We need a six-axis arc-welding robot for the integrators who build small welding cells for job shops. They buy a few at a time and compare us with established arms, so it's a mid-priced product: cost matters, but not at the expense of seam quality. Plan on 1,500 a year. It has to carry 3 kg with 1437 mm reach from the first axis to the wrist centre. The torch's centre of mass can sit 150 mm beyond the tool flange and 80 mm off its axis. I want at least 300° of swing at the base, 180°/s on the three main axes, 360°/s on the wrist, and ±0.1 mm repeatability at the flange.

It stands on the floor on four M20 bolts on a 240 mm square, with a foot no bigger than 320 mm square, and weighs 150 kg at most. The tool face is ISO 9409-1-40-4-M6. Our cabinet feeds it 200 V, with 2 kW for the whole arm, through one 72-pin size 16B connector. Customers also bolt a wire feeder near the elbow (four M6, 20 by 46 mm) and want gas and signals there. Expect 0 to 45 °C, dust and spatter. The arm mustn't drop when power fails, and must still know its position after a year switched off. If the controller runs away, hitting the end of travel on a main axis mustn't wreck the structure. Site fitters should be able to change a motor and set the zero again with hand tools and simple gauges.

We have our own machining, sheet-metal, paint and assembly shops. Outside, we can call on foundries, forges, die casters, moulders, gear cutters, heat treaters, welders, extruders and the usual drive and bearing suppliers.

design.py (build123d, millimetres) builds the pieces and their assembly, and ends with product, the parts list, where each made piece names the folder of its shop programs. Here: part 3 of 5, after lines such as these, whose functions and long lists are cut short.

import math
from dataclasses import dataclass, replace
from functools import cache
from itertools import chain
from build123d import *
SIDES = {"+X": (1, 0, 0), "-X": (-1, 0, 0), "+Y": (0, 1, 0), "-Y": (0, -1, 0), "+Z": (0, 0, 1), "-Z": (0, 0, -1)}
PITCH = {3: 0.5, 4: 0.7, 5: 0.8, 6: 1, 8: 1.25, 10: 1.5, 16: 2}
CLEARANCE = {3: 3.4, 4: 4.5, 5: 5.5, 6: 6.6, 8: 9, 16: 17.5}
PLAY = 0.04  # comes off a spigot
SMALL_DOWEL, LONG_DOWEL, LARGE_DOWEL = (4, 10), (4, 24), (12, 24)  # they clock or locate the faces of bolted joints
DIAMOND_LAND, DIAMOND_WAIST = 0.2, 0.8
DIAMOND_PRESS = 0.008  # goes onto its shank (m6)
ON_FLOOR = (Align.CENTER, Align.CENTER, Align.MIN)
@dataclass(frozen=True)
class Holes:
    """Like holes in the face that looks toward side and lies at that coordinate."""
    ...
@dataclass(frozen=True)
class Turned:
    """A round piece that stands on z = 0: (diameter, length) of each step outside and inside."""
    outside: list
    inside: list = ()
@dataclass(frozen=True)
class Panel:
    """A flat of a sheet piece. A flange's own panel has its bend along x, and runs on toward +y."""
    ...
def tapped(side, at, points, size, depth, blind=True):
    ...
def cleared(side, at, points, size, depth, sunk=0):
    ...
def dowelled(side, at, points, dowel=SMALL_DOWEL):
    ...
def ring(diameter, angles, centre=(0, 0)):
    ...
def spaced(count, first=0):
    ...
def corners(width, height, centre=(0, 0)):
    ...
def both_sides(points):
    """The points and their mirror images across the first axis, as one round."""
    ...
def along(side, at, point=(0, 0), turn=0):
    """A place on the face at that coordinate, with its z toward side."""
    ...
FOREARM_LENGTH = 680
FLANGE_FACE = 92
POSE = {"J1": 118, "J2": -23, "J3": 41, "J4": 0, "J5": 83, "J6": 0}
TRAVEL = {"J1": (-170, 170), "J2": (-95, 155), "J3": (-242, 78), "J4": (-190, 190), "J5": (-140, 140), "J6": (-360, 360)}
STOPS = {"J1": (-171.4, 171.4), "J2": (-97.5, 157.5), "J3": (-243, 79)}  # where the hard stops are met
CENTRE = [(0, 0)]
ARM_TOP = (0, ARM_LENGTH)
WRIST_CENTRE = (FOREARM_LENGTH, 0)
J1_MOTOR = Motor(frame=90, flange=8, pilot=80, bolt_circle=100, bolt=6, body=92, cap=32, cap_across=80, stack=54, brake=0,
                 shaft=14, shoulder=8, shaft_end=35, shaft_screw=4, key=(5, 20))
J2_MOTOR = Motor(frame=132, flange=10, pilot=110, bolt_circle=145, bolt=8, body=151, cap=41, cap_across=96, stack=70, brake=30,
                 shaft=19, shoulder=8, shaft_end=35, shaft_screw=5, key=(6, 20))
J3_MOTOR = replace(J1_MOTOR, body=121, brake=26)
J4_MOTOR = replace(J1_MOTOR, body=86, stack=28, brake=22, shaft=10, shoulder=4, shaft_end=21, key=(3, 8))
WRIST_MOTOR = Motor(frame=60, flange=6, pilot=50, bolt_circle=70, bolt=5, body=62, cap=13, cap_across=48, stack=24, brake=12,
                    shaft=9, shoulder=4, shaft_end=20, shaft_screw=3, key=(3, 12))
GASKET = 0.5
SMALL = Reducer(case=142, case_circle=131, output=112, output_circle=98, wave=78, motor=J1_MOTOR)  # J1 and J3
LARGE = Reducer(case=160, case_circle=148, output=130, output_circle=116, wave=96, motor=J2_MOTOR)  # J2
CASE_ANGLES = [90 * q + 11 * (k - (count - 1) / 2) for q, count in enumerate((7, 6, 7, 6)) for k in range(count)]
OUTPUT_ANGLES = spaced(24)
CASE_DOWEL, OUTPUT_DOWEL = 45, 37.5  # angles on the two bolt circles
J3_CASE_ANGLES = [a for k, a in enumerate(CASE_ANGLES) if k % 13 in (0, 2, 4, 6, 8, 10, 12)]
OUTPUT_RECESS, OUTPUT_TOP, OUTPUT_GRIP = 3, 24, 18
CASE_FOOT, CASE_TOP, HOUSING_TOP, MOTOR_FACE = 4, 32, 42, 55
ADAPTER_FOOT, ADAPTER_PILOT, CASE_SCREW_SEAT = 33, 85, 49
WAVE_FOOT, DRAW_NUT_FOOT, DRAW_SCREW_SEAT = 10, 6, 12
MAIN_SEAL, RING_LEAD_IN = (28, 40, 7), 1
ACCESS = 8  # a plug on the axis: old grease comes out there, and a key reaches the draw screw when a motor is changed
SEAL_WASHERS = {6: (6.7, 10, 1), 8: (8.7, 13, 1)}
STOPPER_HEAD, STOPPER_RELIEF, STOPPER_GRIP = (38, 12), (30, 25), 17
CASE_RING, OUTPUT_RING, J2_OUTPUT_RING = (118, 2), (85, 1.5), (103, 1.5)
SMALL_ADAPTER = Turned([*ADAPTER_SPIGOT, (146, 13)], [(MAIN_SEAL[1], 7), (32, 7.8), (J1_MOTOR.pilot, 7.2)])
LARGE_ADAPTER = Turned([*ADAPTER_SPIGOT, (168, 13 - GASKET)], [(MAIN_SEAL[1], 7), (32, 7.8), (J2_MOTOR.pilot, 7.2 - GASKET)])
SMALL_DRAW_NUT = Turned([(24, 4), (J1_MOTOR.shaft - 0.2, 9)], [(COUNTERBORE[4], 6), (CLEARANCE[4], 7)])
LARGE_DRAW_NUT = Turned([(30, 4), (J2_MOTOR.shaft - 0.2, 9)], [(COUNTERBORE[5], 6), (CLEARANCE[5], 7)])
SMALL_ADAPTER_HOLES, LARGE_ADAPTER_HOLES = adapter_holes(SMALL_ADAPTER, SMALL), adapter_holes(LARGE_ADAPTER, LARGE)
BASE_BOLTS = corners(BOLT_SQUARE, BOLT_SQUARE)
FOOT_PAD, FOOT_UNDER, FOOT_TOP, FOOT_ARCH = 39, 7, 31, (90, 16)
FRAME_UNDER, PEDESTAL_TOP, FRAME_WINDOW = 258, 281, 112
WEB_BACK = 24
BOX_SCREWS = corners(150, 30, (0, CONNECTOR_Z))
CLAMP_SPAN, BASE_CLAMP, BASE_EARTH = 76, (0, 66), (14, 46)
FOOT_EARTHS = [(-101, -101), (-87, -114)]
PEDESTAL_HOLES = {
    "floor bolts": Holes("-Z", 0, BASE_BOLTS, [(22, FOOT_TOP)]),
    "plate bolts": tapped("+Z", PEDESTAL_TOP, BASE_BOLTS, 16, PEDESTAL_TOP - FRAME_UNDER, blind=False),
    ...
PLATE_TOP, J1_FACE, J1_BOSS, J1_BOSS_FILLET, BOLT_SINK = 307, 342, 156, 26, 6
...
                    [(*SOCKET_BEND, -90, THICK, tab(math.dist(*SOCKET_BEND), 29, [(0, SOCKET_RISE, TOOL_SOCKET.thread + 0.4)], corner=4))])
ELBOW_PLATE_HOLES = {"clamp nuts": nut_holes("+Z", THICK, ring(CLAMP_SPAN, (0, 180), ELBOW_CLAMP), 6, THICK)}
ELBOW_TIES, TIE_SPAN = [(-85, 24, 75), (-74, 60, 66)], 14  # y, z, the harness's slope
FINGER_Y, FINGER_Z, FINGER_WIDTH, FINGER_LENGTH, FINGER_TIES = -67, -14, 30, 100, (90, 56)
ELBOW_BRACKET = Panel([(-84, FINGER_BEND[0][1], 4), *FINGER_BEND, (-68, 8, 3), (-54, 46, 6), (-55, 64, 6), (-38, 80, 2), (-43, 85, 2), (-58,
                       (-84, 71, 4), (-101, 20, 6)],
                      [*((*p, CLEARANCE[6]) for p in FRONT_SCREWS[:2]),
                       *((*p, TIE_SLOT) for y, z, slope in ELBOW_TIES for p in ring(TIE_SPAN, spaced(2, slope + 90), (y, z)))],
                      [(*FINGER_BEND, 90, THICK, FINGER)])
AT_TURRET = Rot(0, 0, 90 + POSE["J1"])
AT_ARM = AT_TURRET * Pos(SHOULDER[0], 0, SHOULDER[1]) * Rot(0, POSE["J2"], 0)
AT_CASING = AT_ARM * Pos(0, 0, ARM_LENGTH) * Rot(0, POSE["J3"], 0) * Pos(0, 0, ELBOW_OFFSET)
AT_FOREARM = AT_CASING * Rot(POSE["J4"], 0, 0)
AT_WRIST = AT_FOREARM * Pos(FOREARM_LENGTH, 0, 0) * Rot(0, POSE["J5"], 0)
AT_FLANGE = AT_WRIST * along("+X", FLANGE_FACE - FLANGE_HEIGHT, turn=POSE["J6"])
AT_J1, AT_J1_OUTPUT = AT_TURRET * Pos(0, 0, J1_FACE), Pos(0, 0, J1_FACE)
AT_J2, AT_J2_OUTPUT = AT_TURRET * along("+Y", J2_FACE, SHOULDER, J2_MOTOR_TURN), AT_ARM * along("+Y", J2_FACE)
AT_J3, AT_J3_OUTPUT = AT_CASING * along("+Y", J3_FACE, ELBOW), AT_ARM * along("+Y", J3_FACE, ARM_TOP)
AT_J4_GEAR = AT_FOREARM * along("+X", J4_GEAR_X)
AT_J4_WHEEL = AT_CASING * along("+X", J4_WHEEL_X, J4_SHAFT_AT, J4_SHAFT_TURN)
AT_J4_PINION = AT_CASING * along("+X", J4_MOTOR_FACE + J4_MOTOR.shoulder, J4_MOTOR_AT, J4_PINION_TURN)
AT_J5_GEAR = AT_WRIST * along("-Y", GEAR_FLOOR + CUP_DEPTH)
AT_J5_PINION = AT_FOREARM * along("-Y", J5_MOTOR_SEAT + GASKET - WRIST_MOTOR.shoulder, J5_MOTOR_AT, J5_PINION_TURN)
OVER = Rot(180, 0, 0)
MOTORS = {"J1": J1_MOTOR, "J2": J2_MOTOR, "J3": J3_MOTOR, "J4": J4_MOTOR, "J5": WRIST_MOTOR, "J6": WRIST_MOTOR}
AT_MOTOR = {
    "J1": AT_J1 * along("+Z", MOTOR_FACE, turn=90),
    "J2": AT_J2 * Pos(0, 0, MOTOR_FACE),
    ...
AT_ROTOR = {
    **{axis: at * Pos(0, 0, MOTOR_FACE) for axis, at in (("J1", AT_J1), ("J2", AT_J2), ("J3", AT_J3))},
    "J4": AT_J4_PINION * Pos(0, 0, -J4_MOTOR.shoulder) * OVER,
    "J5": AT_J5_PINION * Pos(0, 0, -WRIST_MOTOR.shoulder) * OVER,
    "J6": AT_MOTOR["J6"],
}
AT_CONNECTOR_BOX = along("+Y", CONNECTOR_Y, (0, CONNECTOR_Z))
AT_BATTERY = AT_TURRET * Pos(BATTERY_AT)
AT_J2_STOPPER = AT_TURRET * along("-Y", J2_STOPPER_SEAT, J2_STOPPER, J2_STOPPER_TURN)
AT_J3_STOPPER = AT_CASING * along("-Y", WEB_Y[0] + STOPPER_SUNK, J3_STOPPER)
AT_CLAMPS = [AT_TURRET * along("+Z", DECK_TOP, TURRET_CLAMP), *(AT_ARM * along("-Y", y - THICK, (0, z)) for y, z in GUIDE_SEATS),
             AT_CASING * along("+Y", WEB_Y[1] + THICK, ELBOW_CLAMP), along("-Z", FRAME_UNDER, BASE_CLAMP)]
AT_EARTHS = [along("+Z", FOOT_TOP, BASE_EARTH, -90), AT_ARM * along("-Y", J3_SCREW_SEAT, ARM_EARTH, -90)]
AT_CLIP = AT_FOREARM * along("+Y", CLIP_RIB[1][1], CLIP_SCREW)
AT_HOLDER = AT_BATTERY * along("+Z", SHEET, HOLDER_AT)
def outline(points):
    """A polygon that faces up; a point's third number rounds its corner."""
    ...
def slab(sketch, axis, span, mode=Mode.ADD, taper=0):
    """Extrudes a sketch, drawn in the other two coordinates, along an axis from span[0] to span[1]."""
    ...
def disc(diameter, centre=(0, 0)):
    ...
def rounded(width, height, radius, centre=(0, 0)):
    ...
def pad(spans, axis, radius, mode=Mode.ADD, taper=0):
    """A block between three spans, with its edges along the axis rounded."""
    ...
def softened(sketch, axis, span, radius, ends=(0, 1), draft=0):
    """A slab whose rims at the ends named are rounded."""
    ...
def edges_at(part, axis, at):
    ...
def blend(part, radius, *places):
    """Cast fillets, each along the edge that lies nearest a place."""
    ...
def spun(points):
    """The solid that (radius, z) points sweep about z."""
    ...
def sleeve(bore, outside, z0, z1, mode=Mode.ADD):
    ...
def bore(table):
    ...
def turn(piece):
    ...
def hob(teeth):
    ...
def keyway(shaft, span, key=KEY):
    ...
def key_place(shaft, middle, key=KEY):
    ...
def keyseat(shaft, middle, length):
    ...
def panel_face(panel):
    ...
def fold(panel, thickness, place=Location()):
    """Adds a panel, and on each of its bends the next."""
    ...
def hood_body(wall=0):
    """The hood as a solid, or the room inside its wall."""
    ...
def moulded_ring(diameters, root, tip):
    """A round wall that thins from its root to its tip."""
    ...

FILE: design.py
def well_slot():
    with BuildPart() as part:
        with BuildSketch(Plane(along("-Y", WELL_TOP))), PolarLocations(WELL_SLOT_RADIUS, 1, WELL_SLOT_ANGLE):
            SlotOverall(*RIBBON_SLOT, rotation=90)
        extrude(amount=WELL_TOP - UPSTAND[1][1])
    return part.part


def make_wrist_hood():
    with BuildPart() as part:
        add(hood_body())
        add(along("+Y", 0) * moulded_ring(WELL, hood_side(0) - HOOD_WALL / 2, WELL_TOP))
        blend(part, HOOD_WALL / 2, *((0, hood_side(0), diameter / 2) for diameter in WELL))
        add([hood_body(HOOD_WALL), well_slot()], mode=Mode.SUBTRACT)
        wide, half = CRADLE_HALF + HOOD_GAP, SIDE_BLOCK[-1][1] + HOOD_GAP
        slab(outline(both_sides([(CRADLE_BACK - HOOD_GAP, wide, 2), (J6_SEAT, wide + 1.5)])), "Y", (-HOOD[0], -20), Mode.SUBTRACT)
        notch = outline(both_sides([(SIDE_BLOCK[0][0] - HOOD_GAP, half, 3), (J6_SEAT, half + 1)])) - disc(COIL_ROOM - 2 * HOOD_GAP)
        slab(notch, "Y", (20, HOOD[0]), Mode.SUBTRACT)
        bore(HOOD_HOLES)
    return part.part


def drum_cone(wall, top):
    """The tongue's drum as a solid, or the room inside its wall."""
    r, slope = DRUM / 2 - wall, math.tan(math.radians(DRUM_DRAFT))
    return Pos(WRIST_CENTRE) * spun([(0, -DRUM_DEPTH), (r - DRUM_DEPTH * slope, -DRUM_DEPTH), (r + top * slope, top), (0, top)])


def channel_plan(wall, start):
    with BuildSketch() as sketch:
        add(outline(both_sides([(start, CHANNEL / 2 + wall), (FOREARM_LENGTH, CHANNEL / 2 + wall)])))
        add(disc(DRUM + 2 * (TONGUE_FILLET + wall), WRIST_CENTRE))
        fillet(sketch.vertices().group_by(Axis.X)[1], 2 * TONGUE_WALL - wall)
    return sketch.sketch


def tongue_envelope():
    with BuildPart() as part:
        add(softened(disc(SKIRT[1], WRIST_CENTRE), "Z", (0, TONGUE_WALL), TONGUE_EDGE, [1]))
        slab(disc(SKIRT[1], WRIST_CENTRE), "Z", (0, -DRUM_DEPTH), taper=HOOD_DRAFT)
        slab(outline(TONGUE) + disc(2 * DRUM, WRIST_CENTRE), "Z", (-DRUM_DEPTH, CHANNEL_TOP))
    return part.part


def make_lead_tongue():
    """Channel, skirt and drum are filleted to a round plate, which is then trimmed."""
    start = BOX_FRONT - 2 * TONGUE_WALL
    with BuildPart() as part:
        slab(disc(2 * (FOREARM_LENGTH - start + TONGUE_WALL), WRIST_CENTRE), "Z", (0, TONGUE_WALL))
        slab(channel_plan(TONGUE_WALL, start), "Z", (TONGUE_WALL, CHANNEL_TOP), taper=HOOD_DRAFT)
        slab(channel_plan(0, start + 1), "Z", (CHANNEL_TOP, TONGUE_WALL), Mode.SUBTRACT, HOOD_DRAFT)
        add([Pos(WRIST_CENTRE) * moulded_ring(SKIRT, 0, -SKIRT_DEPTH), drum_cone(0, 0)])
        fillet([e for z in (0, TONGUE_WALL) for e in edges_at(part, "Z", z).sort_by(SortBy.LENGTH)[:-1]], TONGUE_FILLET)
        add(tongue_envelope(), mode=Mode.INTERSECT)
        add(drum_cone(TONGUE_WALL, TONGUE_WALL), mode=Mode.SUBTRACT)
        blend(part, TONGUE_EDGE, (FOREARM_LENGTH - DRUM / 3, 0, TONGUE_WALL))
        slot = Pos(WRIST_CENTRE) * Rot(0, 0, -DRUM_SLOT_ANGLE) * rounded(DRUM / 2, RIBBON_SLOT[1], 0, (DRUM / 2, 0))
        slab(slot, "Z", (-DRUM_DEPTH, -TONGUE_EDGE), Mode.SUBTRACT, HOOD_DRAFT)
        bore(TONGUE_HOLES)
    return part.part


# ---------------------------------------------------------------- turned and milled pieces


def make_small_adapter():
    with BuildPart() as part:
        turn(SMALL_ADAPTER)
        bore(SMALL_ADAPTER_HOLES)
    return part.part


def make_large_adapter():
    with BuildPart() as part:
        turn(LARGE_ADAPTER)
        bore(LARGE_ADAPTER_HOLES)
    return part.part


def make_small_draw_nut():
    with BuildPart() as part:
        turn(SMALL_DRAW_NUT)
    return part.part


def make_large_draw_nut():
    with BuildPart() as part:
        turn(LARGE_DRAW_NUT)
    return part.part


def make_stopper():
    with BuildPart() as part:
        turn(STOPPER)
    return part.part


def j2_stopper_plan():
    loops = ring(CRUSH_LENGTH - CRUSH_LOOP[1], spaced(2))
    with BuildSketch() as sketch:
        Rectangle(CRUSH_LENGTH - CRUSH_LOOP[1], CRUSH_BAR)
        with Locations(loops):
            SlotOverall(*CRUSH_LOOP, rotation=90)
        fillet(sketch.vertices().filter_by(lambda v: math.isclose(abs(v.Y), CRUSH_BAR / 2)), CRUSH_FILLET)
        with Locations(loops):
            SlotOverall(*(size - 2 * CRUSH_WALL for size in CRUSH_LOOP), rotation=90, mode=Mode.SUBTRACT)
    return sketch.sketch


def make_j2_stopper():
    with BuildPart() as part:
        extrude(j2_stopper_plan(), CRUSH_THICK)
        bore(J2_STOPPER_HOLES)
    return part.part


def make_j4_adapter():
    with BuildPart() as part:
        slab(outline(BLOCK), "Z", (0, J4_ADAPTER_THICK))
        bore(J4_ADAPTER_HOLES)
    return part.part


def make_j4_pinion():
    with BuildPart() as part:
        turn(J4_PINION)
        sleeve(0, J4_PINION_RELIEF[0], J4_PINION_KEYWAY, J4_PINION_KEYWAY + J4_PINION_RELIEF[1], Mode.SUBTRACT)
        keyway(J4_MOTOR.shaft, (0, J4_PINION_KEYWAY))
        hob(J4_PINION_TEETH)
    return part.part

def make_j4_wheel():
    with BuildPart() as part:
        turn(J4_WHEEL)
        keyway(WHEEL_BORE, (0, J4_WHEEL.inside[0][1]))
        hob(J4_WHEEL_TEETH)
    return part.part


def make_j4_countershaft():
    with BuildPart() as part:
        turn(J4_SHAFT)
        keyseat(WHEEL_BORE, *J4_SHAFT_KEY)
        bore(J4_SHAFT_HOLES)
        hob(J4_SHAFT_TEETH)
    return part.part


def make_j4_output_gear():
    with BuildPart() as part:
        turn(J4_GEAR)
        bore(J4_GEAR_HOLES)
        hob(J4_GEAR_TEETH)
    return part.part


def make_j4_spindle():
    with BuildPart() as part:
        turn(SPINDLE)
        bore(SPINDLE_HOLES)
    return part.part


def make_bearing_retainer():
    with BuildPart() as part:
        turn(RETAINER)
        bore(RETAINER_HOLES)
    return part.part


def make_j5_pinion():
    with BuildPart() as part:
        turn(J5_PINION)
        keyway(WRIST_MOTOR.shaft, (0, J5_PINION.inside[0][1]))
        hob(J5_PINION_TEETH)
    return part.part


def make_j5_wheel():
    with BuildPart() as part:
        turn(J5_WHEEL)
        keyway(WHEEL_BORE, (0, J5_WHEEL_TEETH.width))
        hob(J5_WHEEL_TEETH)
    return part.part


def make_j5_first_shaft():
    with BuildPart() as part:
        turn(J5_FIRST)
        keyseat(WHEEL_BORE, *J5_FIRST_KEY)
        hob(J5_FIRST_TEETH)
    return part.part


def make_j5_second_shaft():
    with BuildPart() as part:
        turn(J5_SECOND)
        keyseat(WHEEL_BORE, *J5_SECOND_KEY)
        hob(J5_SECOND_TEETH)
    return part.part


def make_j5_output_gear():
    with BuildPart() as part:
        turn(J5_GEAR)
        bore(J5_GEAR_HOLES)
        hob(J5_GEAR_TEETH)
    return part.part


def make_tool_flange():
    with BuildPart() as part:
        turn(FLANGE)
        bore(FLANGE_HOLES)
    return part.part


# ---------------------------------------------------------------- sheet pieces and gaskets


def make_side_cover():
    with BuildPart() as part:
        slab(outline(SIDE_COVER), "Z", (0, SIDE_COVER_THICK))
        with Locations([(*p, SIDE_COVER_THICK) for p in SIDE_SCREWS]):
            CounterSinkHole(CLEARANCE[4] / 2, COUNTERSINK / 2, counter_sink_angle=90)
    return part.part


def make_connector_box():
    with BuildPart() as part:
        fold(CONNECTOR_BOX, SHEET)
        bore(CONNECTOR_BOX_HOLES)
    return part.part


def make_battery_bracket():
    with BuildPart() as part:
        fold(BRACKET, THICK)
    return part.part


def make_battery_stay():
    with BuildPart() as part:
        fold(STAY, THICK)
    return part.part


def make_battery_tray():
    with BuildPart() as part:
        fold(TRAY, SHEET)
        bore(TRAY_HOLES)
    return part.part


def make_battery_lid():
    with BuildPart() as part:
        fold(LID, THIN)
    return part.part


def make_cable_guide():
    with BuildPart() as part:
        fold(GUIDE, THICK)
    return part.part


def make_cable_clamp():
    with BuildPart() as part:
        fold(CLAMP, THIN)
    return part.part


def make_elbow_plate():
    with BuildPart() as part:
        fold(ELBOW_PLATE, THICK)
        bore(ELBOW_PLATE_HOLES)
    return part.part


def make_elbow_bracket():
    with BuildPart() as part:
        fold(ELBOW_BRACKET, THICK)
    return part.part


def flange_panel(motor, opening=0):
    """The outline and bolt holes of a motor's flange."""
    half = motor.frame / 2
    flat = round((motor.bolt_circle / 2 + 1.1 * motor.bolt) * math.sqrt(2) - half, 1)
    holes = [(*p, CLEARANCE[motor.bolt]) for p in ring(motor.bolt_circle, spaced(4, 45))]
    return Panel(both_sides([(-half, flat), (-flat, half), (flat, half), (half, flat)]), holes + [(0, 0, opening)] * bool(opening))


def motor_gasket(motor):
    with BuildPart() as part:
        fold(flange_panel(motor, motor.pilot + 1), GASKET)
    return part.part


def make_j2_gasket():
    return motor_gasket(J2_MOTOR)


def make_j4_gasket():
    return motor_gasket(J4_MOTOR)


def make_wrist_gasket():
    return motor_gasket(WRIST_MOTOR)


def make_adapter_gasket():
    with BuildPart() as part:
        fold(ADAPTER_GASKET, GASKET)
    return part.part


# ---------------------------------------------------------------- servo motors: flange on z = 0, shaft toward -z, sockets toward +x

# A nose's diameter and its key's width, as shares of the plug's size. The power plug is too thick for the encoder's socket, and the
# encoder plug's key too wide for the power socket
POWER, ENCODER = 0, 1
NOSES = {POWER: (0.6, 1 / 8), ENCODER: (0.5, 1 / 4)}


def octagon(across):
    with BuildSketch() as sketch:
        RegularPolygon(across / 2, 8, major_radius=False, rotation=22.5)
        fillet(sketch.vertices(), across / 20)
    return sketch.sketch


def motor_sizes(motor):
    """Journal, bearing's outside and width, stator's outside and bore."""
    return motor.shaft + 5, round(0.42 * motor.frame), round(0.09 * motor.frame), motor.frame - 12, motor.frame / 2


def plug_size(motor):
    return 10 if motor is WRIST_MOTOR else 20


def sockets(motor):
    """The mouths of the power socket and of the encoder socket."""
    size = plug_size(motor)
    return [along("+X", motor.frame / 2 + size / 4, (0, motor.body - k * size)) for k in (1.9, 0.7)]


def make_motor_case(motor):
    journal, bearing, width, stator, _ = motor_sizes(motor)
    size = plug_size(motor)
    with BuildPart() as part:
        extrude(octagon(motor.frame - 1), motor.body)
        with BuildSketch(Plane.XY.offset(motor.flange)):
            Rectangle(motor.frame, motor.frame)
            Circle(motor.bolt_circle / 2 + 1, mode=Mode.INTERSECT)
            with Locations(ring(motor.bolt_circle + 2 * motor.bolt, spaced(4, 45))):
                Circle(1.86 * motor.bolt, mode=Mode.SUBTRACT)
        extrude(amount=motor.frame / 4)
        extrude(panel_face(flange_panel(motor)), motor.flange)
        sleeve(0, motor.pilot - PLAY, -3, 0)
        if motor in (J1_MOTOR, J3_MOTOR):
            sleeve(0, 75, -7, -3)  # takes a G75 ring
        sleeve(0, stator, width + 1, motor.body - width - 1, Mode.SUBTRACT)
        sleeve(0, bearing, 1, motor.body - 1, Mode.SUBTRACT)
        Hole(journal / 2 + 0.2)
        for kind, socket in enumerate(sockets(motor)):
            with Locations(socket):
                Cylinder(0.45 * size, size / 4 + 1, align=(Align.CENTER, Align.CENTER, Align.MAX))
                add(plug_nose(size, kind), mode=Mode.SUBTRACT)
    return part.part


def make_motor_stator(motor):
    _, _, width, stator, air_gap = motor_sizes(motor)
    coil = round(0.08 * motor.frame)
    with BuildPart() as part:
        sleeve(air_gap, stator, width + 2 + coil, width + 2 + coil + motor.stack)
        with Locations((0, 0, width + 2)), PolarLocations((air_gap + stator) / 4 - 1, 12):
            Box((stator - air_gap) / 2 - 5, motor.frame / 9, motor.stack + 2 * coil, align=ON_FLOOR)
    return part.part


def make_motor_rotor(motor):
    journal, _, width, _, air_gap = motor_sizes(motor)
    magnets, (key, key_length) = width + 2 + round(0.08 * motor.frame), motor.key
    with BuildPart() as part:
        with Locations((0, 0, -motor.shaft_end)):
            turn(Turned([(motor.shaft - 0.02, motor.shaft_end - motor.shoulder), (journal, motor.shoulder + motor.body + 0.3 * motor.cap)]))
        sleeve(0, air_gap - 1, magnets, magnets + motor.stack)
        sleeve(0, motor.cap_across / 2, motor.body + 0.3 * motor.cap - 1, motor.body + 0.3 * motor.cap)  # code disc
        seat = key_place(motor.shaft, key_middle(motor), key) * make_key(key_length, key)
        add(seat, mode=Mode.SUBTRACT if key == KEY else Mode.ADD)  # the large motors come with their keys
        bore({"end": tapped("-Z", -motor.shaft_end, CENTRE, motor.shaft_screw, 12)})
    return part.part


def key_middle(motor):
    return -(motor.shoulder + 1.5 + motor.key[1] / 2)


def make_motor_bearing(motor):
    journal, bearing, width, _, _ = motor_sizes(motor)
    with BuildPart() as part:
        turn(Turned([(bearing, width)], [(journal + PLAY, width)]))
    return part.part


def motor_bearings(*axes):
    motor = MOTORS[axes[0]]
    bearing = make_motor_bearing(motor)
    return [AT_MOTOR[axis] * Pos(0, 0, z) * bearing for axis in axes for z in (1, motor.body - 1 - motor_sizes(motor)[2])]


def make_motor_brake(motor):
    journal, _, width, stator, _ = motor_sizes(motor)
    back = motor.body - width - 1
    with BuildPart() as part:
        sleeve(journal + 1, stator - 4, back - motor.brake, back)
        sleeve(stator - 14, stator, back - 0.85 * motor.brake, back - 0.7 * motor.brake, Mode.SUBTRACT)  # at the friction disc
    return part.part


def make_encoder_board(motor):
    board = motor.body + 0.3 * motor.cap + 1
    with BuildPart() as part:
        sleeve(0, 0.8 * motor.cap_across, board, board + 1.6)
        with Locations((0, 0, board + 1.6)):
            Box(motor.cap_across / 5, motor.cap_across / 5, 1.5, align=ON_FLOOR)
            with PolarLocations(0.27 * motor.cap_across, 5):
                Box(motor.cap_across / 12, motor.cap_across / 7, 2.5, align=ON_FLOOR)
    return part.part


def make_motor_cap(motor):
    plate, top = motor.body + 0.22 * motor.cap, motor.body + motor.cap
    seat, head, lugs = top - 0.4 * motor.cap, motor.cap_across / 16, ring(0.94 * motor.cap_across, spaced(4, 45))
    with BuildPart() as part:
        slab(octagon(motor.frame - 1), "Z", (motor.body, plate))
        slab(octagon(motor.cap_across), "Z", (plate, top))
        chamfer(edges_at(part, "Z", top), motor.cap / 10)
        for lug in lugs:  # each with its screw
            slab(disc(2.4 * head, lug), "Z", (plate, seat))
            slab(disc(1.7 * head, lug), "Z", (seat, top), Mode.SUBTRACT)
            slab(disc(head, lug), "Z", (seat, seat + 0.6 * head))
            slab(Pos(lug) * hexagon(head / 2), "Z", (seat + 0.2 * head, top), Mode.SUBTRACT)
        if motor is J2_MOTOR:
            for tie_rod in ring(motor.frame - 14, spaced(4)):
                slab(disc(4, tie_rod), "Z", (plate - 3, plate), Mode.SUBTRACT)
        sleeve(0, 0.8 * motor.cap_across, motor.body, top - 2, Mode.SUBTRACT)
        slab(rounded(0.62 * motor.cap_across, 0.4 * motor.cap_across, 2), "Z", (top - 0.4, top), Mode.SUBTRACT)
    return part.part


def plug_nose(size, kind):
    diameter, key = (share * size for share in NOSES[kind])
    with BuildPart() as part:
        sleeve(0, diameter, -size / 4, 0)
        pad(((0, 0.37 * size), (-key / 2, key / 2), (-size / 4, 0)), "Z", 0)  # its key
    return part.part


def make_plug(size, way, kind):
    """A keyed angle plug; its lead leaves along x, that way."""
    with BuildPart() as part:
        turn(Turned([(size, 0.9 * size)]))
        add(plug_nose(size, kind))
        slab(disc(0.65 * size, (0, size / 2)), "X", (0, way * size))
    return part.part


# ---------------------------------------------------------------- strain-wave reducers


def ring_groove(o_ring, z, way):
    """A face groove that squeezes the ring by a fifth."""
    inner, cord = o_ring
    sleeve(inner - 0.35 * cord, inner + 2.35 * cord, *sorted((z, z + way * 0.8 * cord)), Mode.SUBTRACT)


def make_flexspline(reducer):
    """The hat-shaped flexspline on the outer ring of the crossed-roller bearing."""
    with BuildPart() as part:
        with Locations((0, 0, CASE_FOOT)):
            turn(Turned([(reducer.case - PLAY, CASE_TOP - CASE_FOOT)], [(reducer.output + 0.1, 23), (reducer.wave + 0.1, 5)]))
        sleeve(reducer.wave + 0.1, reducer.wave + 2.5, WAVE_FOOT - 2, CASE_TOP - 1)
        if reducer is SMALL:
            ring_groove(CASE_RING, CASE_TOP, -1)
        bore({"screws": reducer_threads(reducer)[0], "dowel": dowelled("+Z", CASE_TOP, ring(reducer.case_circle, [CASE_DOWEL]))})
    return part.part


def make_circular_spline(reducer):
    """The circular spline in the inner ring of the crossed-roller bearing."""
    height = OUTPUT_TOP + OUTPUT_RECESS
    with BuildPart() as part:
        with Locations((0, 0, -OUTPUT_RECESS)):
            turn(Turned([(reducer.output - PLAY, height)], [(reducer.wave + 2.7, height)]))
        ring_groove(OUTPUT_RING if reducer is SMALL else J2_OUTPUT_RING, -OUTPUT_RECESS, 1)
        bore({"screws": reducer_threads(reducer)[1], "dowel": dowelled("-Z", -OUTPUT_RECESS, ring(reducer.output_circle, [OUTPUT_DOWEL]))})
    return part.part


def reducer_threads(reducer):
    return (tapped("+Z", CASE_TOP, ring(reducer.case_circle, CASE_ANGLES), 5, OUTPUT_GRIP + 3),
            tapped("-Z", -OUTPUT_RECESS, ring(reducer.output_circle, OUTPUT_ANGLES), 5, OUTPUT_GRIP + 3))


def make_wave_generator(reducer):
    motor = reducer.motor
    height = MOTOR_FACE - motor.shoulder - WAVE_FOOT
    with BuildPart() as part:
        with Locations((0, 0, WAVE_FOOT)):
            turn(Turned([(reducer.wave, 12), (MAIN_SEAL[0], height - 12)], [(motor.shaft, height)]))
        keyway(motor.shaft, (WAVE_FOOT, WAVE_FOOT + height), motor.key[0])
    return part.part


J6_OUTPUT_FACE = FLANGE_FACE - FLANGE_HEIGHT + FLANGE.outside[0][1] - J6_SEAT
J6_THREADS = tapped("+Z", J6_OUTPUT_FACE, FLANGE_SCREWS, 3, 6.5)
J6_SCREW_SEAT = 30


def make_j6_circular_spline():
    height = BARREL_END - J6_SEAT
    with BuildPart() as part:
        turn(Turned([(J6_CASE - PLAY, height)], [(36.2, 11), (J6_OUTPUT + 0.1, height - 11)]))
        bore({"screws": cleared("+Z", height, J6_CASE_SCREWS, 3, height, 3.5), "dowel": dowelled("-Z", 0, J6_CASE_DOWEL)})
    return part.part


def make_j6_flexspline():
    with BuildPart() as part:
        with Locations((0, 0, 1)):
            turn(Turned([(36, 10.5), (J6_OUTPUT, J6_OUTPUT_FACE - 11.5)], [(33.1, 11), (16, J6_OUTPUT_FACE - 12)]))
        bore({"screws": J6_THREADS, "dowel": dowelled("+Z", J6_OUTPUT_FACE, FLANGE_DOWEL)})
    return part.part


def make_j6_wave_generator():
    """Drawn on its motor's shaft."""
    length = J6_SEAT + 8 - J6_MOTOR_SEAT + GASKET
    hub = length - WRIST_MOTOR.shoulder
    with BuildPart() as part:
        with Locations((0, 0, -length)):
            turn(Turned([(33, 6), (17, hub - 6)], [(7, length - J6_SCREW_SEAT), (CLEARANCE[3], 9.5), (WRIST_MOTOR.shaft, 16.5)]))
        keyway(WRIST_MOTOR.shaft, (-WRIST_MOTOR.shaft_end, -WRIST_MOTOR.shoulder))
    return part.part


# ---------------------------------------------------------------- standard parts

HEADS = {3: (5.5, 2.5), 4: (7, 3), 5: (8.5, 4), 6: (10, 5), 8: (13, 6), 16: (24, 14)}  # ISO 4762: across, socket


def hexagon(across):
    with BuildSketch() as sketch:
        RegularPolygon(across / 2, 6, major_radius=False)
    return sketch.sketch


@cache
def make_screw(standard, size, length):
    head, socket = HEADS[size]
    with BuildPart() as part:
        sleeve(0, size, -length, 0)
        if standard == "ISO4762":
            add(spun([(0, 0), (head / 2, 0), (head / 2, 0.9 * size), (0.45 * head, size), (0, size)]))
            slab(hexagon(socket), "Z", (0.45 * size, size), Mode.SUBTRACT)
        else:
            add(spun([(0, -COUNTERSINK / 2), (COUNTERSINK / 2, 0), (0, 0)]))
            slab(hexagon(2.5), "Z", (-1.7, 0), Mode.SUBTRACT)
    return part.part


@cache
def make_ring(inner, outer, height):
    """A washer, sleeve or dowel."""
    with BuildPart() as part:
        turn(Turned([(outer, height)], [(inner, height)] if inner else ()))
    return part.part


@cache
def make_diamond_pin(size, length):
    """Its round shank lies below z = 0, and its lands look along y."""
    land, waist = DIAMOND_LAND * size / 2, DIAMOND_WAIST * size / 2
    with BuildPart() as part:
        with Locations((0, 0, -length / 2)):
            turn(Turned([(size + DIAMOND_PRESS, length / 2), (size - PLAY, length / 2)]))
        diamond = outline([(waist, 0), (land, size / 2), (-land, size / 2), (-waist, 0), (-land, -size / 2), (land, -size / 2)])
        slab(disc(2 * size) - diamond, "Z", (0, length / 2), Mode.SUBTRACT)
    return part.part


@cache
def make_inner_ring(name):
    inner, outer, width = BEARINGS[name]
    with BuildPart() as part:
        turn(Turned([(inner + 0.32 * (outer - inner), width)], [(inner, width)]))
    return part.part


@cache
def make_outer_ring(name):
    """With the balls or rollers and their cage, which stand back from its faces."""
    inner, outer, width = BEARINGS[name]
    with BuildPart() as part:
        sleeve(outer - 0.32 * (outer - inner), outer, 0, width)
        sleeve(inner + 0.32 * (outer - inner) + 0.1, outer, 0.3, width - 0.3)
    return part.part


@cache
def make_oil_seal(inner, outer, width):
    with BuildPart() as part:
        sleeve(inner, outer, 0, width)
        sleeve(inner + 3, outer - 3, 0, width - 1.5, Mode.SUBTRACT)
    return part.part


@cache
def make_o_ring(inner, cord):
    with BuildPart() as part:
        Torus((inner + cord) / 2, cord / 2)
    return part.part


@cache
def make_key(length, width=KEY):
    with BuildPart() as part:
        with BuildSketch():
            SlotOverall(length, width)
        extrude(amount=width)
    return part.part


def make_circlip():
    with BuildPart() as part:
        sleeve(0, 20.8, 0, 1)
        for lug in ring(20, (-18, 18)):
            slab(disc(3.8, lug), "Z", (0, 1))
            slab(disc(1.7, lug), "Z", (0, 1), Mode.SUBTRACT)
        sleeve(0, 16.2, 0, 1, Mode.SUBTRACT)
        pad(((0, 12), (-1, 1), (0, 1)), "Z", 0, Mode.SUBTRACT)
    return part.part


def make_post(size, length, stud=0):
    """A hexagon spacer with a thread above, and a stud or a second thread below."""
    with BuildPart() as part:
        extrude(hexagon(size + 3), length)
        sleeve(0, size, length - 10, length, Mode.SUBTRACT)
        if stud:
            sleeve(0, size, -stud, 0)
        else:
            sleeve(0, size, 0, 10, Mode.SUBTRACT)
    return part.part


@cache
def make_press_nut(size):
    hole, across, height = PRESS_NUTS[size]
    with BuildPart() as part:
        turn(Turned([(hole, NUT_SHANK), (across, height)]))
        Hole(size / 2)
    return part.part


def make_earth_lug():
    with BuildPart() as part:
        sleeve(6.4, 12, 0, 1)
        pad(((4, 16), (-2, 2), (0, 1)), "Z", 0)
        slab(disc(5, (0, 2.8)), "X", (8, 16))
    return part.part


def make_lead_clip():
    centre = (-CLIP_ARM, CLIP_BORE / 2 + 1)
    with BuildPart() as part:
        slab(disc(CLIP_BORE + 1.6, centre), "X", (-5, 5))
        pad(((-5, 5), (-CLIP_ARM, 5), (0, 1.6)), "Z", 0)
        slab(disc(CLIP_BORE, centre), "X", (-5, 5), Mode.SUBTRACT)
        Hole(CLEARANCE[4] / 2)
    return part.part


def make_cable_bush():
    with BuildPart() as part, Locations((0, 0, -14)):
        turn(Turned([(CABLE_BORE + 0.8, 14), (CABLE_BORE + 3, 2)], [(CABLE_BORE - 6, 16)]))
    return part.part


def make_eyebolt():
    with BuildPart() as part:
        add(spun([(0, -17), (5, -17), (5, 0), (12.5, 0), (12.5, 4), (7.5, 9), (0, 9)]))
        with Locations(along("+Y", 0, (0, 23.5))):
            Torus(17.5, 5)
    return part.part


def make_grommet(sizes, wall):
    inner, hole, bead, rim = sizes
    with BuildPart() as part, Locations((0, 0, -2)):
        turn(Turned([(bead, 2), (hole, wall), (rim, 2)], [(inner, wall + 4)]))
    return part.part


def make_bulkhead(fitting):
    with BuildPart() as part:
        with Locations((0, 0, -BULKHEAD_THREAD)):
            turn(Turned([(fitting.thread, BULKHEAD_THREAD), (fitting.across - 2, fitting.height)]))
        extrude(hexagon(fitting.across), LOCK_NUT)
        Hole(fitting.bore / 2)
    return part.part


def make_lock_nut(fitting):
    with BuildPart() as part:
        extrude(hexagon(fitting.across), LOCK_NUT)
        Hole(fitting.thread / 2)
    return part.part


def make_cell():
    with BuildPart() as part:
        turn(Turned([(CELL, CELL_LENGTH - 1.5), (9, 1.5)]))
    return part.part


HOLDER_THREADS = {"foot": tapped("-Z", 0, ring(56, (0, 180)), 3, 8), "cap": tapped("+Z", HOLDER_WALL, CENTRE, 4, 10)}


def holder_plan():
    with BuildSketch() as sketch:
        with GridLocations(CELL_PITCH, 0, 2, 1):
            SlotCenterToCenter(CELL_PITCH, CELL_PITCH + 2, rotation=90)
    return sketch.sketch


def cell_pockets():
    for place in corners(CELL_PITCH, CELL_PITCH):
        slab(disc(CELL + 0.6, place), "Z", (HOLDER_HEIGHT - CELL_LENGTH, HOLDER_HEIGHT), Mode.SUBTRACT)


def make_cell_holder():
    with BuildPart() as part:
        extrude(holder_plan(), HOLDER_WALL)
        cell_pockets()
        bore(HOLDER_THREADS)
    return part.part


def make_cell_cap():
    with BuildPart() as part:
        slab(holder_plan(), "Z", (HOLDER_WALL, HOLDER_HEIGHT + CELL_CAP))  # its sprung contacts are drawn flat
        cell_pockets()
        Hole(CLEARANCE[4] / 2, 2 * HOLDER_HEIGHT)
    return part.part


def make_connector_housing():
    with BuildPart() as part:
        extrude(rounded(117, 45, 5), 4)
        extrude(rounded(93, 43, 6), 27)
        for side in (-1, 1):  # its two locking levers
            pad((sorted((side * 22, side * 51)), (-25, 25), (17, 24)), "Z", 3)
            with Locations([along("+Y", 0, (side * 28, 14))]):
                Cylinder(4.5, 53)
        extrude(rounded(*CONNECTOR_CUT, 3), 27, mode=Mode.SUBTRACT)
        bore({"screws": Holes("+Z", 27, CONNECTOR_SCREWS, [(7.6, 23), (CLEARANCE[4], 27)])})
    return part.part


def make_connector_insert():
    with BuildPart() as part:
        slab(rounded(*CONNECTOR_CUT, 3), "Z", (2, 29))
        slab(rounded(68, 29, 2), "Z", (19, 29), Mode.SUBTRACT)
        with Locations((0, 0, 19)), GridLocations(5.2, 4.2, 12, 6):
            Cylinder(0.8, 8, align=ON_FLOOR)
    return part.part


# ---------------------------------------------------------------- screws


def seats(frame, side, at, points):
    return [frame * along(side, at, point) for point in points]


def mouths(frame, holes):
    return seats(frame, holes.side, holes.at, holes.points)


def motor_seats(axis):
    motor = MOTORS[axis]
    return seats(AT_MOTOR[axis], "+Z", motor.flange, ring(motor.bolt_circle, spaced(4, 45)))


def clamp_seats(*clamps):
    return [seat for k in clamps for seat in seats(AT_CLAMPS[k], "+Z", THIN, ring(CLAMP_SPAN, (0, 180)))]


END_WASHER, EARTH_WASHER = (3.2, 14, 1.5), (5.3, 10, 1)
# Class 12.9, all set with thread locker. name: body, thread, length, the seats of the heads
SCREWS = {
    "Plate bolt": ("base", 16, 45, seats(Pos(), "+Z", CORNER_TOP - BOLT_SINK, BASE_BOLTS)),
    "Box screw": ("base", 5, 12, seats(Pos(), "-Y", WEB_BACK - SHEET, BOX_SCREWS)),
    "Connector screw": ("base", 4, 8, seats(AT_CONNECTOR_BOX, "-Z", -4, CONNECTOR_SCREWS)),
    "J1 output screw": ("base", 5, 35, seats(Pos(), "-Z", J1_SCREW_SEAT, PLATE_HOLES["output screws"].points)),
    "J1 access plug": ("base", ACCESS, 10, seats(Pos(), "-Z", J1_SCREW_SEAT - 1, CENTRE)),
    "J1 inlet plug": ("base", 6, 10, seats(Pos(), "-Z", J1_SCREW_SEAT - 1, PLATE_HOLES["grease inlet"].points)),
    "Foot earth screw": ("base", 5, 8, seats(Pos(), "+Z", FOOT_TOP + EARTH_WASHER[2], FOOT_EARTHS)),
    "Base clamp screw": ("base", 6, 12, clamp_seats(4)),
    "Base earth screw": ("base", 6, 10, seats(AT_EARTHS[0], "+Z", 1, CENTRE)),
    "J1 case screw": ("turret", 5, 35, seats(AT_J1, "+Z", CASE_SCREW_SEAT, ring(SMALL.case_circle, CASE_ANGLES))),
    "J1 motor screw": ("turret", 6, 20, motor_seats("J1")),
    "J1 draw screw": ("J1 rotor", 4, 16, seats(AT_J1, "-Z", DRAW_SCREW_SEAT, CENTRE)),
    "J2 case screw": ("turret", 5, 35, seats(AT_J2, "+Z", CASE_SCREW_SEAT, ring(LARGE.case_circle, CASE_ANGLES))),
    "J2 motor screw": ("turret", 8, 22, motor_seats("J2")),
    "J2 draw screw": ("J2 rotor", 5, 16, seats(AT_J2, "-Z", DRAW_SCREW_SEAT, CENTRE)),
    "J2 stopper screw": ("turret", 6, 25, seats(AT_J2_STOPPER, "+Z", CRUSH_THICK - STOPPER_SINK, CENTRE)),
    "Turret clamp screw": ("turret", 6, 12, clamp_seats(0)),
    "Bracket screw": ("turret", 6, 12, seats(AT_TURRET, "+Y", DECK_SIDE + THICK, BRACKET_SCREWS)),
    "Tray screw": ("turret", 5, 10, seats(AT_BATTERY, "+X", THICK, TRAY_SCREWS)),
    "Tray side screw": ("turret", 5, 10, seats(AT_BATTERY, "-Y", -TRAY_SIDE - THICK, TRAY_SIDE_SCREWS)),
    "Stay screw": ("turret", 6, 12, seats(AT_TURRET, "+Z", DECK_TOP + THICK, STAY_SCREWS)),

    "Holder screw": ("turret", 3, 8, seats(AT_BATTERY, "-Z", 0, HOLDER_SCREWS)),
    "Cell cap screw": ("turret", 4, 35, seats(AT_HOLDER, "+Z", HOLDER_HEIGHT + CELL_CAP, CENTRE)),
    "Lid post screw": ("turret", 5, 10, seats(AT_BATTERY, "-Z", 0, [LID_POST])),
    "Lid top screw": ("turret", 5, 8, seats(AT_BATTERY, "+Z", BATTERY_BOX[2], [LID_POST])),
    "Lid near screw": ("turret", 5, 8, seats(AT_BATTERY, "+Y", BATTERY_BOX[1] / 2, LID_SCREWS)),
    "Lid far screw": ("turret", 5, 8, seats(AT_BATTERY, "-Y", -BATTERY_BOX[1] / 2, [LID_FAR_SCREW])),
    "J2 output screw": ("lower arm", 5, 55, seats(AT_ARM, "-Y", J2_SCREW_SEAT, ARM_HOLES["J2 screws"].points)),
    "J3 output screw": ("lower arm", 5, 35, seats(AT_ARM, "-Y", J3_SCREW_SEAT, ARM_HOLES["J3 screws"].points)),
    "J2 access plug": ("lower arm", ACCESS, 10, seats(AT_ARM, "-Y", J2_SCREW_SEAT - 1, CENTRE)),
    "J3 access plug": ("lower arm", ACCESS, 10, seats(AT_ARM, "-Y", J3_SCREW_SEAT - 1, [ARM_TOP])),
    "Arm inlet plug": ("lower arm", 6, 10, [*seats(AT_ARM, "-Y", J2_SCREW_SEAT - 1, ARM_HOLES["J2 grease inlet"].points),
                                            *seats(AT_ARM, "-Y", J3_SCREW_SEAT - 1, ARM_HOLES["J3 grease inlet"].points)]),
    "Arm earth screw": ("lower arm", 6, 10, seats(AT_EARTHS[1], "+Z", 1, CENTRE)),
    "Guide screw": ("lower arm", 6, 16, clamp_seats(1, 2)),
    "J3 case screw": ("elbow", 5, 35, seats(AT_J3, "+Z", CASE_SCREW_SEAT, ring(SMALL.case_circle, J3_CASE_ANGLES))),
    "J3 motor screw": ("elbow", 6, 20, motor_seats("J3")),
    "J3 draw screw": ("J3 rotor", 4, 16, seats(AT_J3, "-Z", DRAW_SCREW_SEAT, CENTRE)),
    "J3 stopper screw": ("elbow", 6, 25, seats(AT_J3_STOPPER, "+Z", STOPPER_GRIP, CENTRE)),
    "Elbow plate screw": ("elbow", 6, 12, seats(AT_CASING, "+Y", WEB_Y[1] + THICK, ELBOW_PLATE_SCREWS)),
    "Elbow clamp screw": ("elbow", 6, 10, clamp_seats(3)),
    "Front screw": ("elbow", 6, 30, seats(AT_CASING, "+X", GEARBOX_FACE, FRONT_SCREWS[2:])),
    "Elbow bracket screw": ("elbow", 6, 35, seats(AT_CASING, "+X", GEARBOX_FACE + THICK, FRONT_SCREWS[:2])),
    "Retainer screw": ("elbow", 6, 25, seats(AT_CASING, "+X", GEARBOX_FACE - RETAINER_SINK + 1, RETAINER_SCREWS)),
    "J4 grease plug": ("elbow", 6, 10, seats(AT_CASING, "+X", BULGE_FRONT, [GREASE_INLET])),
    "J4 outlet plug": ("elbow", ACCESS, 10, seats(AT_CASING, "-X", CASING_BACK, [J4_MASTER])),
    "J4 adapter screw": ("elbow", 6, 20, seats(AT_CASING, "-X", J4_MOTOR_FACE + GASKET + J4_ADAPTER_SINK, J4_ADAPTER_SCREWS)),
    "J4 motor screw": ("elbow", 6, 16, motor_seats("J4")),
    "J4 pinion screw": ("J4 rotor", 4, 30, seats(AT_J4_PINION, "+Z", J4_PINION_TEETH.start + J4_PINION_TEETH.width, CENTRE)),
    "J4 wheel screw": ("J4 countershaft", 3, 8, seats(AT_J4_WHEEL, "-Z", -END_WASHER[2], CENTRE)),
    "Forearm bolt": ("forearm", 5, 90, seats(AT_FOREARM, "-X", J4_GEAR_X, FOREARM_BOLTS)),
    "J5 motor screw": ("forearm", 5, 16, motor_seats("J5")),
    "J5 pinion screw": ("J5 rotor", 3, 8, seats(AT_J5_PINION, "+Z", J5_PINION.inside[0][1] + END_WASHER[2], CENTRE)),
    "Gear cover screw": ("forearm", 4, 16, seats(AT_FOREARM, "-Y", CHEEK_OUT - GEAR_COVER_THICK, GEAR_COVER_SCREWS)),
    "J5 grease plug": ("forearm", 6, 8, seats(AT_FOREARM, "-Y", J5_PLUG_SEAT - 1, J5_GREASE_PLUGS)),
    "Tongue screw": ("forearm", 4, 10, seats(AT_FOREARM, "+Y", TONGUE_Y + TONGUE_WALL, TONGUE_SCREWS)),
    "Clip screw": ("forearm", 4, 8, seats(AT_CLIP, "+Z", 1.6, CENTRE)),
    "Side cover screw": ("forearm", 4, 12, seats(AT_FOREARM, "+Y", BOX_SIDE + SIDE_COVER_THICK, SIDE_SCREWS)),
    "Trunnion screw": ("wrist", 5, 14, seats(AT_J5_GEAR, "+Z", J5_GEAR_HOLES["screws"].at - J5_GEAR_SINK, TRUNNION_SCREWS)),
    "J6 motor screw": ("wrist", 5, 14, motor_seats("J6")),
    "J6 case screw": ("wrist", 3, 25, seats(AT_WRIST, "+X", BARREL_END - 3.5, J6_CASE_SCREWS)),
    "J6 draw screw": ("J6 rotor", 3, 18, seats(AT_ROTOR["J6"], "-Z", -J6_SCREW_SEAT, CENTRE)),
    "Hood top screw": ("wrist", 4, 10, seats(AT_WRIST, "-X", HOOD_TOP, HOOD_POSTS)),
    "Hood side screw": ("wrist", 4, 10, seats(AT_WRIST, "+Y", hood_side(HOOD_SCREWS[0][0] + 2), HOOD_SCREWS)),
    "Blanking screw": ("wrist", 4, 6, seats(AT_WRIST, "+Z", WRIST_HOLES["equipment hole"].at, [WRIST_PLUG])),
    "Flange screw": ("flange", 3, 10, seats(AT_FLANGE, "+Z", FLANGE_HEIGHT - FLANGE_SINK, FLANGE_SCREWS)),
}
# Screws that go into press nuts. name: the piece with the nuts, how far below the heads its far face lies
NUTTED = {"Connector screw": ("Connector box-1", 4 + SHEET), "Elbow clamp screw": ("Elbow plate-1", THIN + THICK),
          **dict.fromkeys(("Tray screw", "Tray side screw"), ("Battery tray-1", THICK + SHEET)),
          **dict.fromkeys(("Lid near screw", "Lid far screw"), ("Battery tray-1", THIN + SHEET))}
# Screws whose holes lead into a grease room
SEALED = ["J1 access plug", "J2 access plug", "J3 access plug", "Retainer screw", "J4 grease plug", "J4 outlet plug", "J5 grease plug",
          "J1 inlet plug", "Arm inlet plug"]
# name: body, the piece that it is pressed into, sizes, the places of its middle
DOWELS = {
    "Plate dowel": ("base", "Pedestal-1", LARGE_DOWEL, mouths(Pos(), PEDESTAL_HOLES["dowels"])[:1]),
    "Plate diamond pin": ("base", "Pedestal-1", LARGE_DOWEL, mouths(Pos(), PEDESTAL_HOLES["dowels"])[1:]),
    "J1 output dowel": ("base", "Base plate-1", SMALL_DOWEL, mouths(Pos(), PLATE_HOLES["output dowel"])),
    "J1 case dowel": ("turret", "Turret-1", SMALL_DOWEL, mouths(AT_TURRET, TURRET_HOLES["J1 case dowel"])),
    "J2 case dowel": ("turret", "Turret-1", SMALL_DOWEL, mouths(AT_TURRET, TURRET_HOLES["J2 case dowel"])),
    "Stopper dowel": ("turret", "Turret-1", LARGE_DOWEL, mouths(AT_TURRET, TURRET_HOLES["stopper dowels"])),
    "J2 output dowel": ("lower arm", "Lower arm-1", SMALL_DOWEL, mouths(AT_ARM, ARM_HOLES["J2 dowel"])),
    "J3 output dowel": ("lower arm", "Lower arm-1", SMALL_DOWEL, mouths(AT_ARM, ARM_HOLES["J3 dowel"])),
    "J3 case dowel": ("elbow", "Elbow casing-1", SMALL_DOWEL, mouths(AT_CASING, CASING_HOLES["J3 case dowel"])),
    "Front dowel": ("elbow", "Elbow casing-1", FRONT_DOWEL, mouths(AT_CASING, CASING_HOLES["dowels"])[:1]),
    "Front diamond pin": ("elbow", "Elbow casing-1", FRONT_DOWEL, mouths(AT_CASING, CASING_HOLES["dowels"])[1:]),
    "Spindle dowel": ("forearm", "J4 spindle-1", LONG_DOWEL, seats(AT_J4_GEAR, "+Z", J4_GEAR_LENGTH + SPINDLE_WEB / 2, FOREARM_DOWEL)),
    "Trunnion dowel": ("wrist", "Wrist housing-1", SMALL_DOWEL, mouths(AT_WRIST, WRIST_HOLES["gear dowel"])),
    "J6 case dowel": ("wrist", "Wrist housing-1", SMALL_DOWEL, mouths(AT_WRIST, WRIST_HOLES["reducer dowel"])),
    "Flange dowel": ("flange", "Tool flange-1", SMALL_DOWEL, seats(AT_FLANGE, "-Z", FLANGE.outside[0][1], FLANGE_DOWEL)),
}
# Those that are diamond pins. name: the pilot or round dowel that centres the joint
DIAMONDS = {
    **{f"{piece} diamond pin": DOWELS[f"{piece} dowel"][3][0] for piece in ("Plate", "Front")},
    **{f"{axis} {face} dowel": pilot for axis, pilot in (("J1", AT_J1), ("J2", AT_J2), ("J3", AT_J3)) for face in ("case", "output")},
    "J6 case dowel": AT_FLANGE,
    "Flange dowel": AT_FLANGE,
}


def companions(kind, names, size):
    """The nuts or washers of one size that go with those screws: copy, screw, seat."""
    found = [(name, seat) for name in names if SCREWS[name][1] == size for seat in SCREWS[name][3]]
    return [(f"{kind} M{size}-{k}", name, seat) for k, (name, seat) in enumerate(found, 1)]


NUTS = {size: companions("Press nut", NUTTED, size) for size in PRESS_NUTS}
WASHERS = {size: companions("Seal washer", SEALED, size) for size in SEAL_WASHERS}


def press_nuts(size):
    return [seat * OVER * Pos(0, 0, NUTTED[name][1] - NUT_SHANK) * make_press_nut(size) for _, name, seat in NUTS[size]]


def seal_washers(size):
    return [seat * OVER * make_ring(*SEAL_WASHERS[size]) for _, _, seat in WASHERS[size]]


def standard(name):
    return "ISO10642" if name == "Side cover screw" else "ISO4762"


def screws(name):
    _, size, length, places = SCREWS[name]
    return [place * make_screw(standard(name), size, length) for place in places]


def dowels(name):
    _, _, (size, length), places = DOWELS[name]
    if name in DIAMONDS:
        pilot = (places[0].inverse() * DIAMONDS[name]).position
        return [places[0] * Rot(0, 0, math.degrees(math.atan2(pilot.Y, pilot.X))) * make_diamond_pin(size, length)]
    return [place * Pos(0, 0, -length / 2) * make_ring(0, size, length) for place in places]


def plugs(kind, *axes):
    return [AT_MOTOR[axis] * sockets(MOTORS[axis])[kind] for axis in axes]


# ---------------------------------------------------------------- words for the product


def spot(frame, *point):
    return [round(v, 3) for v in (frame * Pos(point or (0, 0, 0))).position]


def way(frame, direction="+Z"):
    return [round(v, 6) for v in ((frame * Pos(SIDES.get(direction, direction))).position - frame.position).normalized()]


def each(name, *numbers):
    return [f"{name}-{k}" for k in numbers or range(1, len((SCREWS | DOWELS)[name][3]) + 1)]


def motor_plugs(*numbers):
    return each("Motor plug", *numbers) + each("Encoder plug", *numbers)


def wrist_plugs(number):
    return each("Wrist plug", number) + each("Wrist encoder plug", number)


def put(copies, frame, side, travel=80):
    return {"put": [copies] if isinstance(copies, str) else copies, "from": way(frame, side), "travel": travel}


def drive_in(*names):
    steps = []
    for name in names:
        _, size, length, (seat, *_) = SCREWS[name]
        if name in SEALED:
            steps.append(put([copy for copy, screw, _ in WASHERS[size] if screw == name], seat, "+Z", length))
        steps.append(put(each(name), seat, "+Z", length + 2))
    return steps


def pin(name):
    return put(each(name), DOWELS[name][3][0], "+Z", 40)


def press_in(size):
    return [put(copy, seat, "-Z", 10) for copy, _, seat in NUTS[size]]


def motor_parts(axis):
    """The copies of a motor that stand still."""
    kind, k = {"J5": ("Wrist", 1), "J6": ("Wrist", 2)}.get(axis, (axis, 1))
    parts = ["motor case", "stator", "encoder board", "motor cap"] + ["brake"] * bool(MOTORS[axis].brake)
    return [f"{kind} {part}-{k}" for part in parts] + each(f"{kind} motor bearing", 2 * k - 1, 2 * k)


def reducer_parts(kind, k):
    return [f"{kind} {part}-{k}" for part in ("flexspline", "circular spline", "wave generator")]


def bearing(name, *numbers):
    return [f"Bearing {name} {ring_}-{k}" for k in numbers for ring_ in ("inner", "outer")]


def main_drive(axis, frame, kind, k, ring_number):
    """The steps that build a main joint's drive into its housing."""
    seal = [put(f"G75 ring-{k}", frame, "+Z")] if kind == "Small" else [put("J2 gasket-1", frame, "+Z")]
    return [
        *([put(f"Case ring-{k}", frame, "-Z")] if kind == "Small" else []),
        pin(f"{axis} case dowel"),
        put(reducer_parts(kind, k), frame, "-Z"),
        {"group": f"{axis} adapter", "steps": [{"put": [f"{kind} adapter-{k}"]}, put(f"Motor oil seal-{ring_number}", frame, "-Z"),
                                               put(f"G80 ring-{ring_number}", frame, "-Z")]},
        put(f"@{axis} adapter", frame, "+Z", 250),
        *drive_in(f"{axis} case screw"),
        *seal,
        put([*motor_parts(axis), f"{axis} rotor-1"], frame, "+Z", 250),
        *drive_in(f"{axis} motor screw"),
        put(f"{kind} draw nut-{k}", frame, "-Z"),
        *drive_in(f"{axis} draw screw"),
        put(f"{kind} output ring-{k}", frame, "-Z"),
    ]


def stops(joint, *pairs):
    return [{"joint": joint, "at": round(at - POSE[joint], 1), "between": pair} for at, pair in zip(STOPS[joint], pairs)]


def hinge(name, on, moves, frame, side="+Z"):
    joint = {"name": name, "type": "hinge", "on": on, "moves": moves, "at": spot(frame), "axis": way(frame, side)}
    return {**joint, "range": [end - POSE[name] for end in TRAVEL[name]]} if name in TRAVEL else joint


def mesh(follows, drive, follower, driver, between):
    return {"follows": follows, "drive": drive, "ratio": -driver.count / follower.count, "between": between}


def threads(holes):
    size, depth = holes.steps[-1]
    return [{"male": False, "d": size, "pitch": PITCH[size], "from": spot(at), "to": spot(at, 0, 0, -depth)}
            for at in mouths(Pos(), holes)]


def stud(size, length):
    return [{"male": True, "d": size, "pitch": PITCH[size], "from": [0, 0, 0], "to": [0, 0, -length]}]


def bought_bulkhead(name, fitting, sold_as, finish, grams):
    thread = {"d": fitting.thread, "pitch": FINE_PITCH, "from": [0, 0, 0]}
    return {name: {"bought": sold_as, "finish": finish, "grams": grams, "threads": [{"male": True, **thread, "to": [0, 0, -BULKHEAD_THREAD]}]},
            f"{name} nut": {"bought": f"lock nut M{fitting.thread}x{FINE_PITCH}", "finish": finish, "grams": grams // 5,
                            "threads": [{"male": False, **thread, "to": [0, 0, LOCK_NUT]}]}}


def made(material, finish, *names):
    return {name: {"folder": name.lower().replace(" ", "_"), "material": material, "finish": finish} for name in names}


def bought_motor(kind, motor, name, grams):
    shares = {"motor case": ("#1c1c1e paint", 0.32), "stator": ("copper", 0.3 if motor.brake else 0.44), "rotor": ("steel", 0.18),
              "motor bearing": ("steel", 0.015), "encoder board": ("green plastic", 0.005), "motor cap": ("#a81e22 plastic", 0.025)}
    if motor.brake:
        shares["brake"] = ("zinc steel", 0.14)
    parts = {f"{kind} {part}": {"bought": name, "finish": finish, "grams": round(grams * share)} for part, (finish, share) in shares.items()}
    parts[f"{kind} rotor"]["threads"] = threads(tapped("-Z", -motor.shaft_end, CENTRE, motor.shaft_screw, 12))
    return parts


def bought_reducer(kind, name, grams, tapped_holes):
    return {f"{kind} {part}": {"bought": name, "finish": BLACK, "grams": mass, "threads": threads(holes) if holes else []}
            for part, mass, holes in zip(("flexspline", "circular spline", "wave generator"), grams, (*tapped_holes, None))}


def bought_bearing(name):
    kind = "preloaded crossed-roller" if name == CROSSED_ROLLER else "ball"
    sold_as = f"BEARING {name}" if BEARINGS[name][0] < 40 else "{} bearing {} {}x{}x{}".format(kind, name, *BEARINGS[name])
    return {"bought": sold_as, "finish": "steel"}


def close_dowels(holes):
    """Two round dowels line up the bearing seats of a gearbox and its lid: their holes are reamed in the seats' set-up, and held within 0.02."""
    places, size = mouths(Pos(), holes), holes.steps[0][0]
    face, *bores = ([round(v, 2) for v in at.position] for at in (places[0] * Pos(size, 0), *(place * Pos(0, 0, -3) for place in places)))
    return {"general": "ISO 2768-mK", "datums": [face, *bores], "features": [{"at": at, "size": "H7", "position": 0.02} for at in bores]}


def bought_dowel(name):
    size, length = DOWELS[name][2]
    if name in DIAMONDS:
        return {"bought": f"diamond locating pin {size}x{length}, hardened, shank m6, head {size - PLAY:g}", "finish": "steel"}
    return {"bought": f"ISO2338 {size}x{length}"}


def rubber(name):
    return {"bought": name, "material": "rubber NBR", "finish": "black rubber"}


FRAMES = {"base": Pos(), "turret": AT_TURRET, "lower arm": AT_ARM, "elbow": AT_CASING, "forearm": AT_FOREARM, "wrist": AT_WRIST}
# Where ties close the harness's sleeve: body, place, way
RISER = (BATTERY_AT[0] + HARNESS_IN[0], BATTERY_AT[1] + HARNESS_IN[1])  # 229 from J1: the harness passes the base's corners by 22
TIES = [("turret", (-214, 48, 150), (-0.4, 0.05, 1)), ("turret", (228, -215, 485), "+Z"), ("elbow", (174, -62, 95), (-1, 0.15, 0.5))]
# Where ties hold it to the elbow bracket: on the sheet's back, with x along the harness
BRACKET_TIES = [*(along("-Y", FINGER_Y + 2 * THICK, (GEARBOX_FACE + 2 * THICK + at, FINGER_Z), 180) for at in FINGER_TIES),
                *(along("+X", GEARBOX_FACE, (y, z), slope) for y, z, slope in ELBOW_TIES)]
HOSE_TIES = [("base", (73, -13, 56), "+Z"), ("turret", (-105, 54, 138), (-1, -0.1, 0.7))]
ROOF_TIE = [(0, -2.3), (13, -2.3), (18, 0), (22.5, 8), (15, 16.5), (-15, 16.5), (-22.5, 8), (-18, 0), (-13, -2.3), (0, -2.3)]
BRACKET_TIE = both_sides([(-1.3, 0.5), (-1.3, 4.5), (1.5, 7), (6, 10), (18, 15.5), (27, 12.5), (33, 4.5)])
YELLOW, GREY, BLACK = "#e3c919 paint", "#404344 paint", "blackened steel"
SLEEVE, LEAD, HOSE, EARTH = "#85858a plastic", "black rubber", "#2b3f73 plastic", "#7fa82a plastic"
HARNESS_Z = FRAME_UNDER - CLAMP_BORE / 2


def via(body, point, direction):
    return [body, spot(FRAMES[body], *point), way(FRAMES[body], direction)]


def at_plug(body, axis, k):
    """Where a lead enters a motor's power plug (0) or encoder plug (1)."""
    place, size = plugs(k, axis)[0], plug_size(MOTORS[axis])
    out = -1 if MOTORS[axis] is WRIST_MOTOR else 1
    return [body, spot(place, out * size, 0, size / 2), way(place, (-out, 0, 0))]


def at_lug(body, k):
    return [body, spot(AT_EARTHS[k], 16, 0, 2.8), way(AT_EARTHS[k], "-X")]


def cable(diameter, finish, *through):
    return {"d": diameter, "finish": finish, "through": list(through)}


def loop(body, centre, axis, radius, turns=1, pitch=0):
    """The way of a tie or a coil round an axis."""
    plane = Plane(centre, z_dir=SIDES.get(axis, axis)).location
    places = [plane * Rot(0, 0, 90 * k) * Pos(radius, 0, pitch * k / 4) for k in range(4 * turns + 1)]
    return [via(body, spot(place), tuple(way(place, "+Y"))) for place in places]


def route(body, points):
    """A smooth way through points."""
    ends = [points[0], *points, points[-1]]
    return [via(body, point, tuple(Vector(after) - Vector(before))) for before, point, after in zip(ends, points, ends[2:])]


def in_box(point, direction):
    return via("turret", spot(Pos(BATTERY_AT), *point), direction)


def past_cells(y, z):
    """From the gland along the battery box's near side to its front grommet."""
    return [in_box((HARNESS_IN[0], HARNESS_IN[1] + y, 20), "+Z"), *(in_box((x, 41.5 + y, LEADS_OUT + z), "+X") for x in (-112, -56)),
            in_box((-4, y, LEADS_OUT + z), "+X")]


def behind_roof(x, up, depth):
    """A place behind the sloping roof of the connector box."""
    return spot(Pos(0, 40.6, 95.6) * Rot(ROOF_SLOPE, 0, 0), x, up, -depth)


def into_forearm(y, z):
    """From the harness's end through the hollow J4 gear and the tube, where the leads twist, to their clip."""
    y, z = y * WRIST_LEAD / 2, z * WRIST_LEAD / 2
    return [via("elbow", (48 + z, -39 + y, 28), "-Z"), via("elbow", (88, y, z), "+X"), via("forearm", (205, y, z), "+X"),
            *(["forearm", spot(AT_CLIP, x, -CLIP_ARM - z, CLIP_BORE / 2 + 1 + y), way(AT_CLIP, "+X")] for x in (-8, 8))]


def in_tongue(k):
    """A J6 lead's way along the channel to the drum's mouth."""
    side, y = (0.5 - k) * (WRIST_LEAD + 0.2), TONGUE_Y + (TONGUE_WALL + CHANNEL_TOP) / 2
    return [via("forearm", (520, 50, side), (1, 0.2, 0)), *(via("forearm", (x, y, side), "+X") for x in (580, FOREARM_LENGTH - DRUM / 3))]
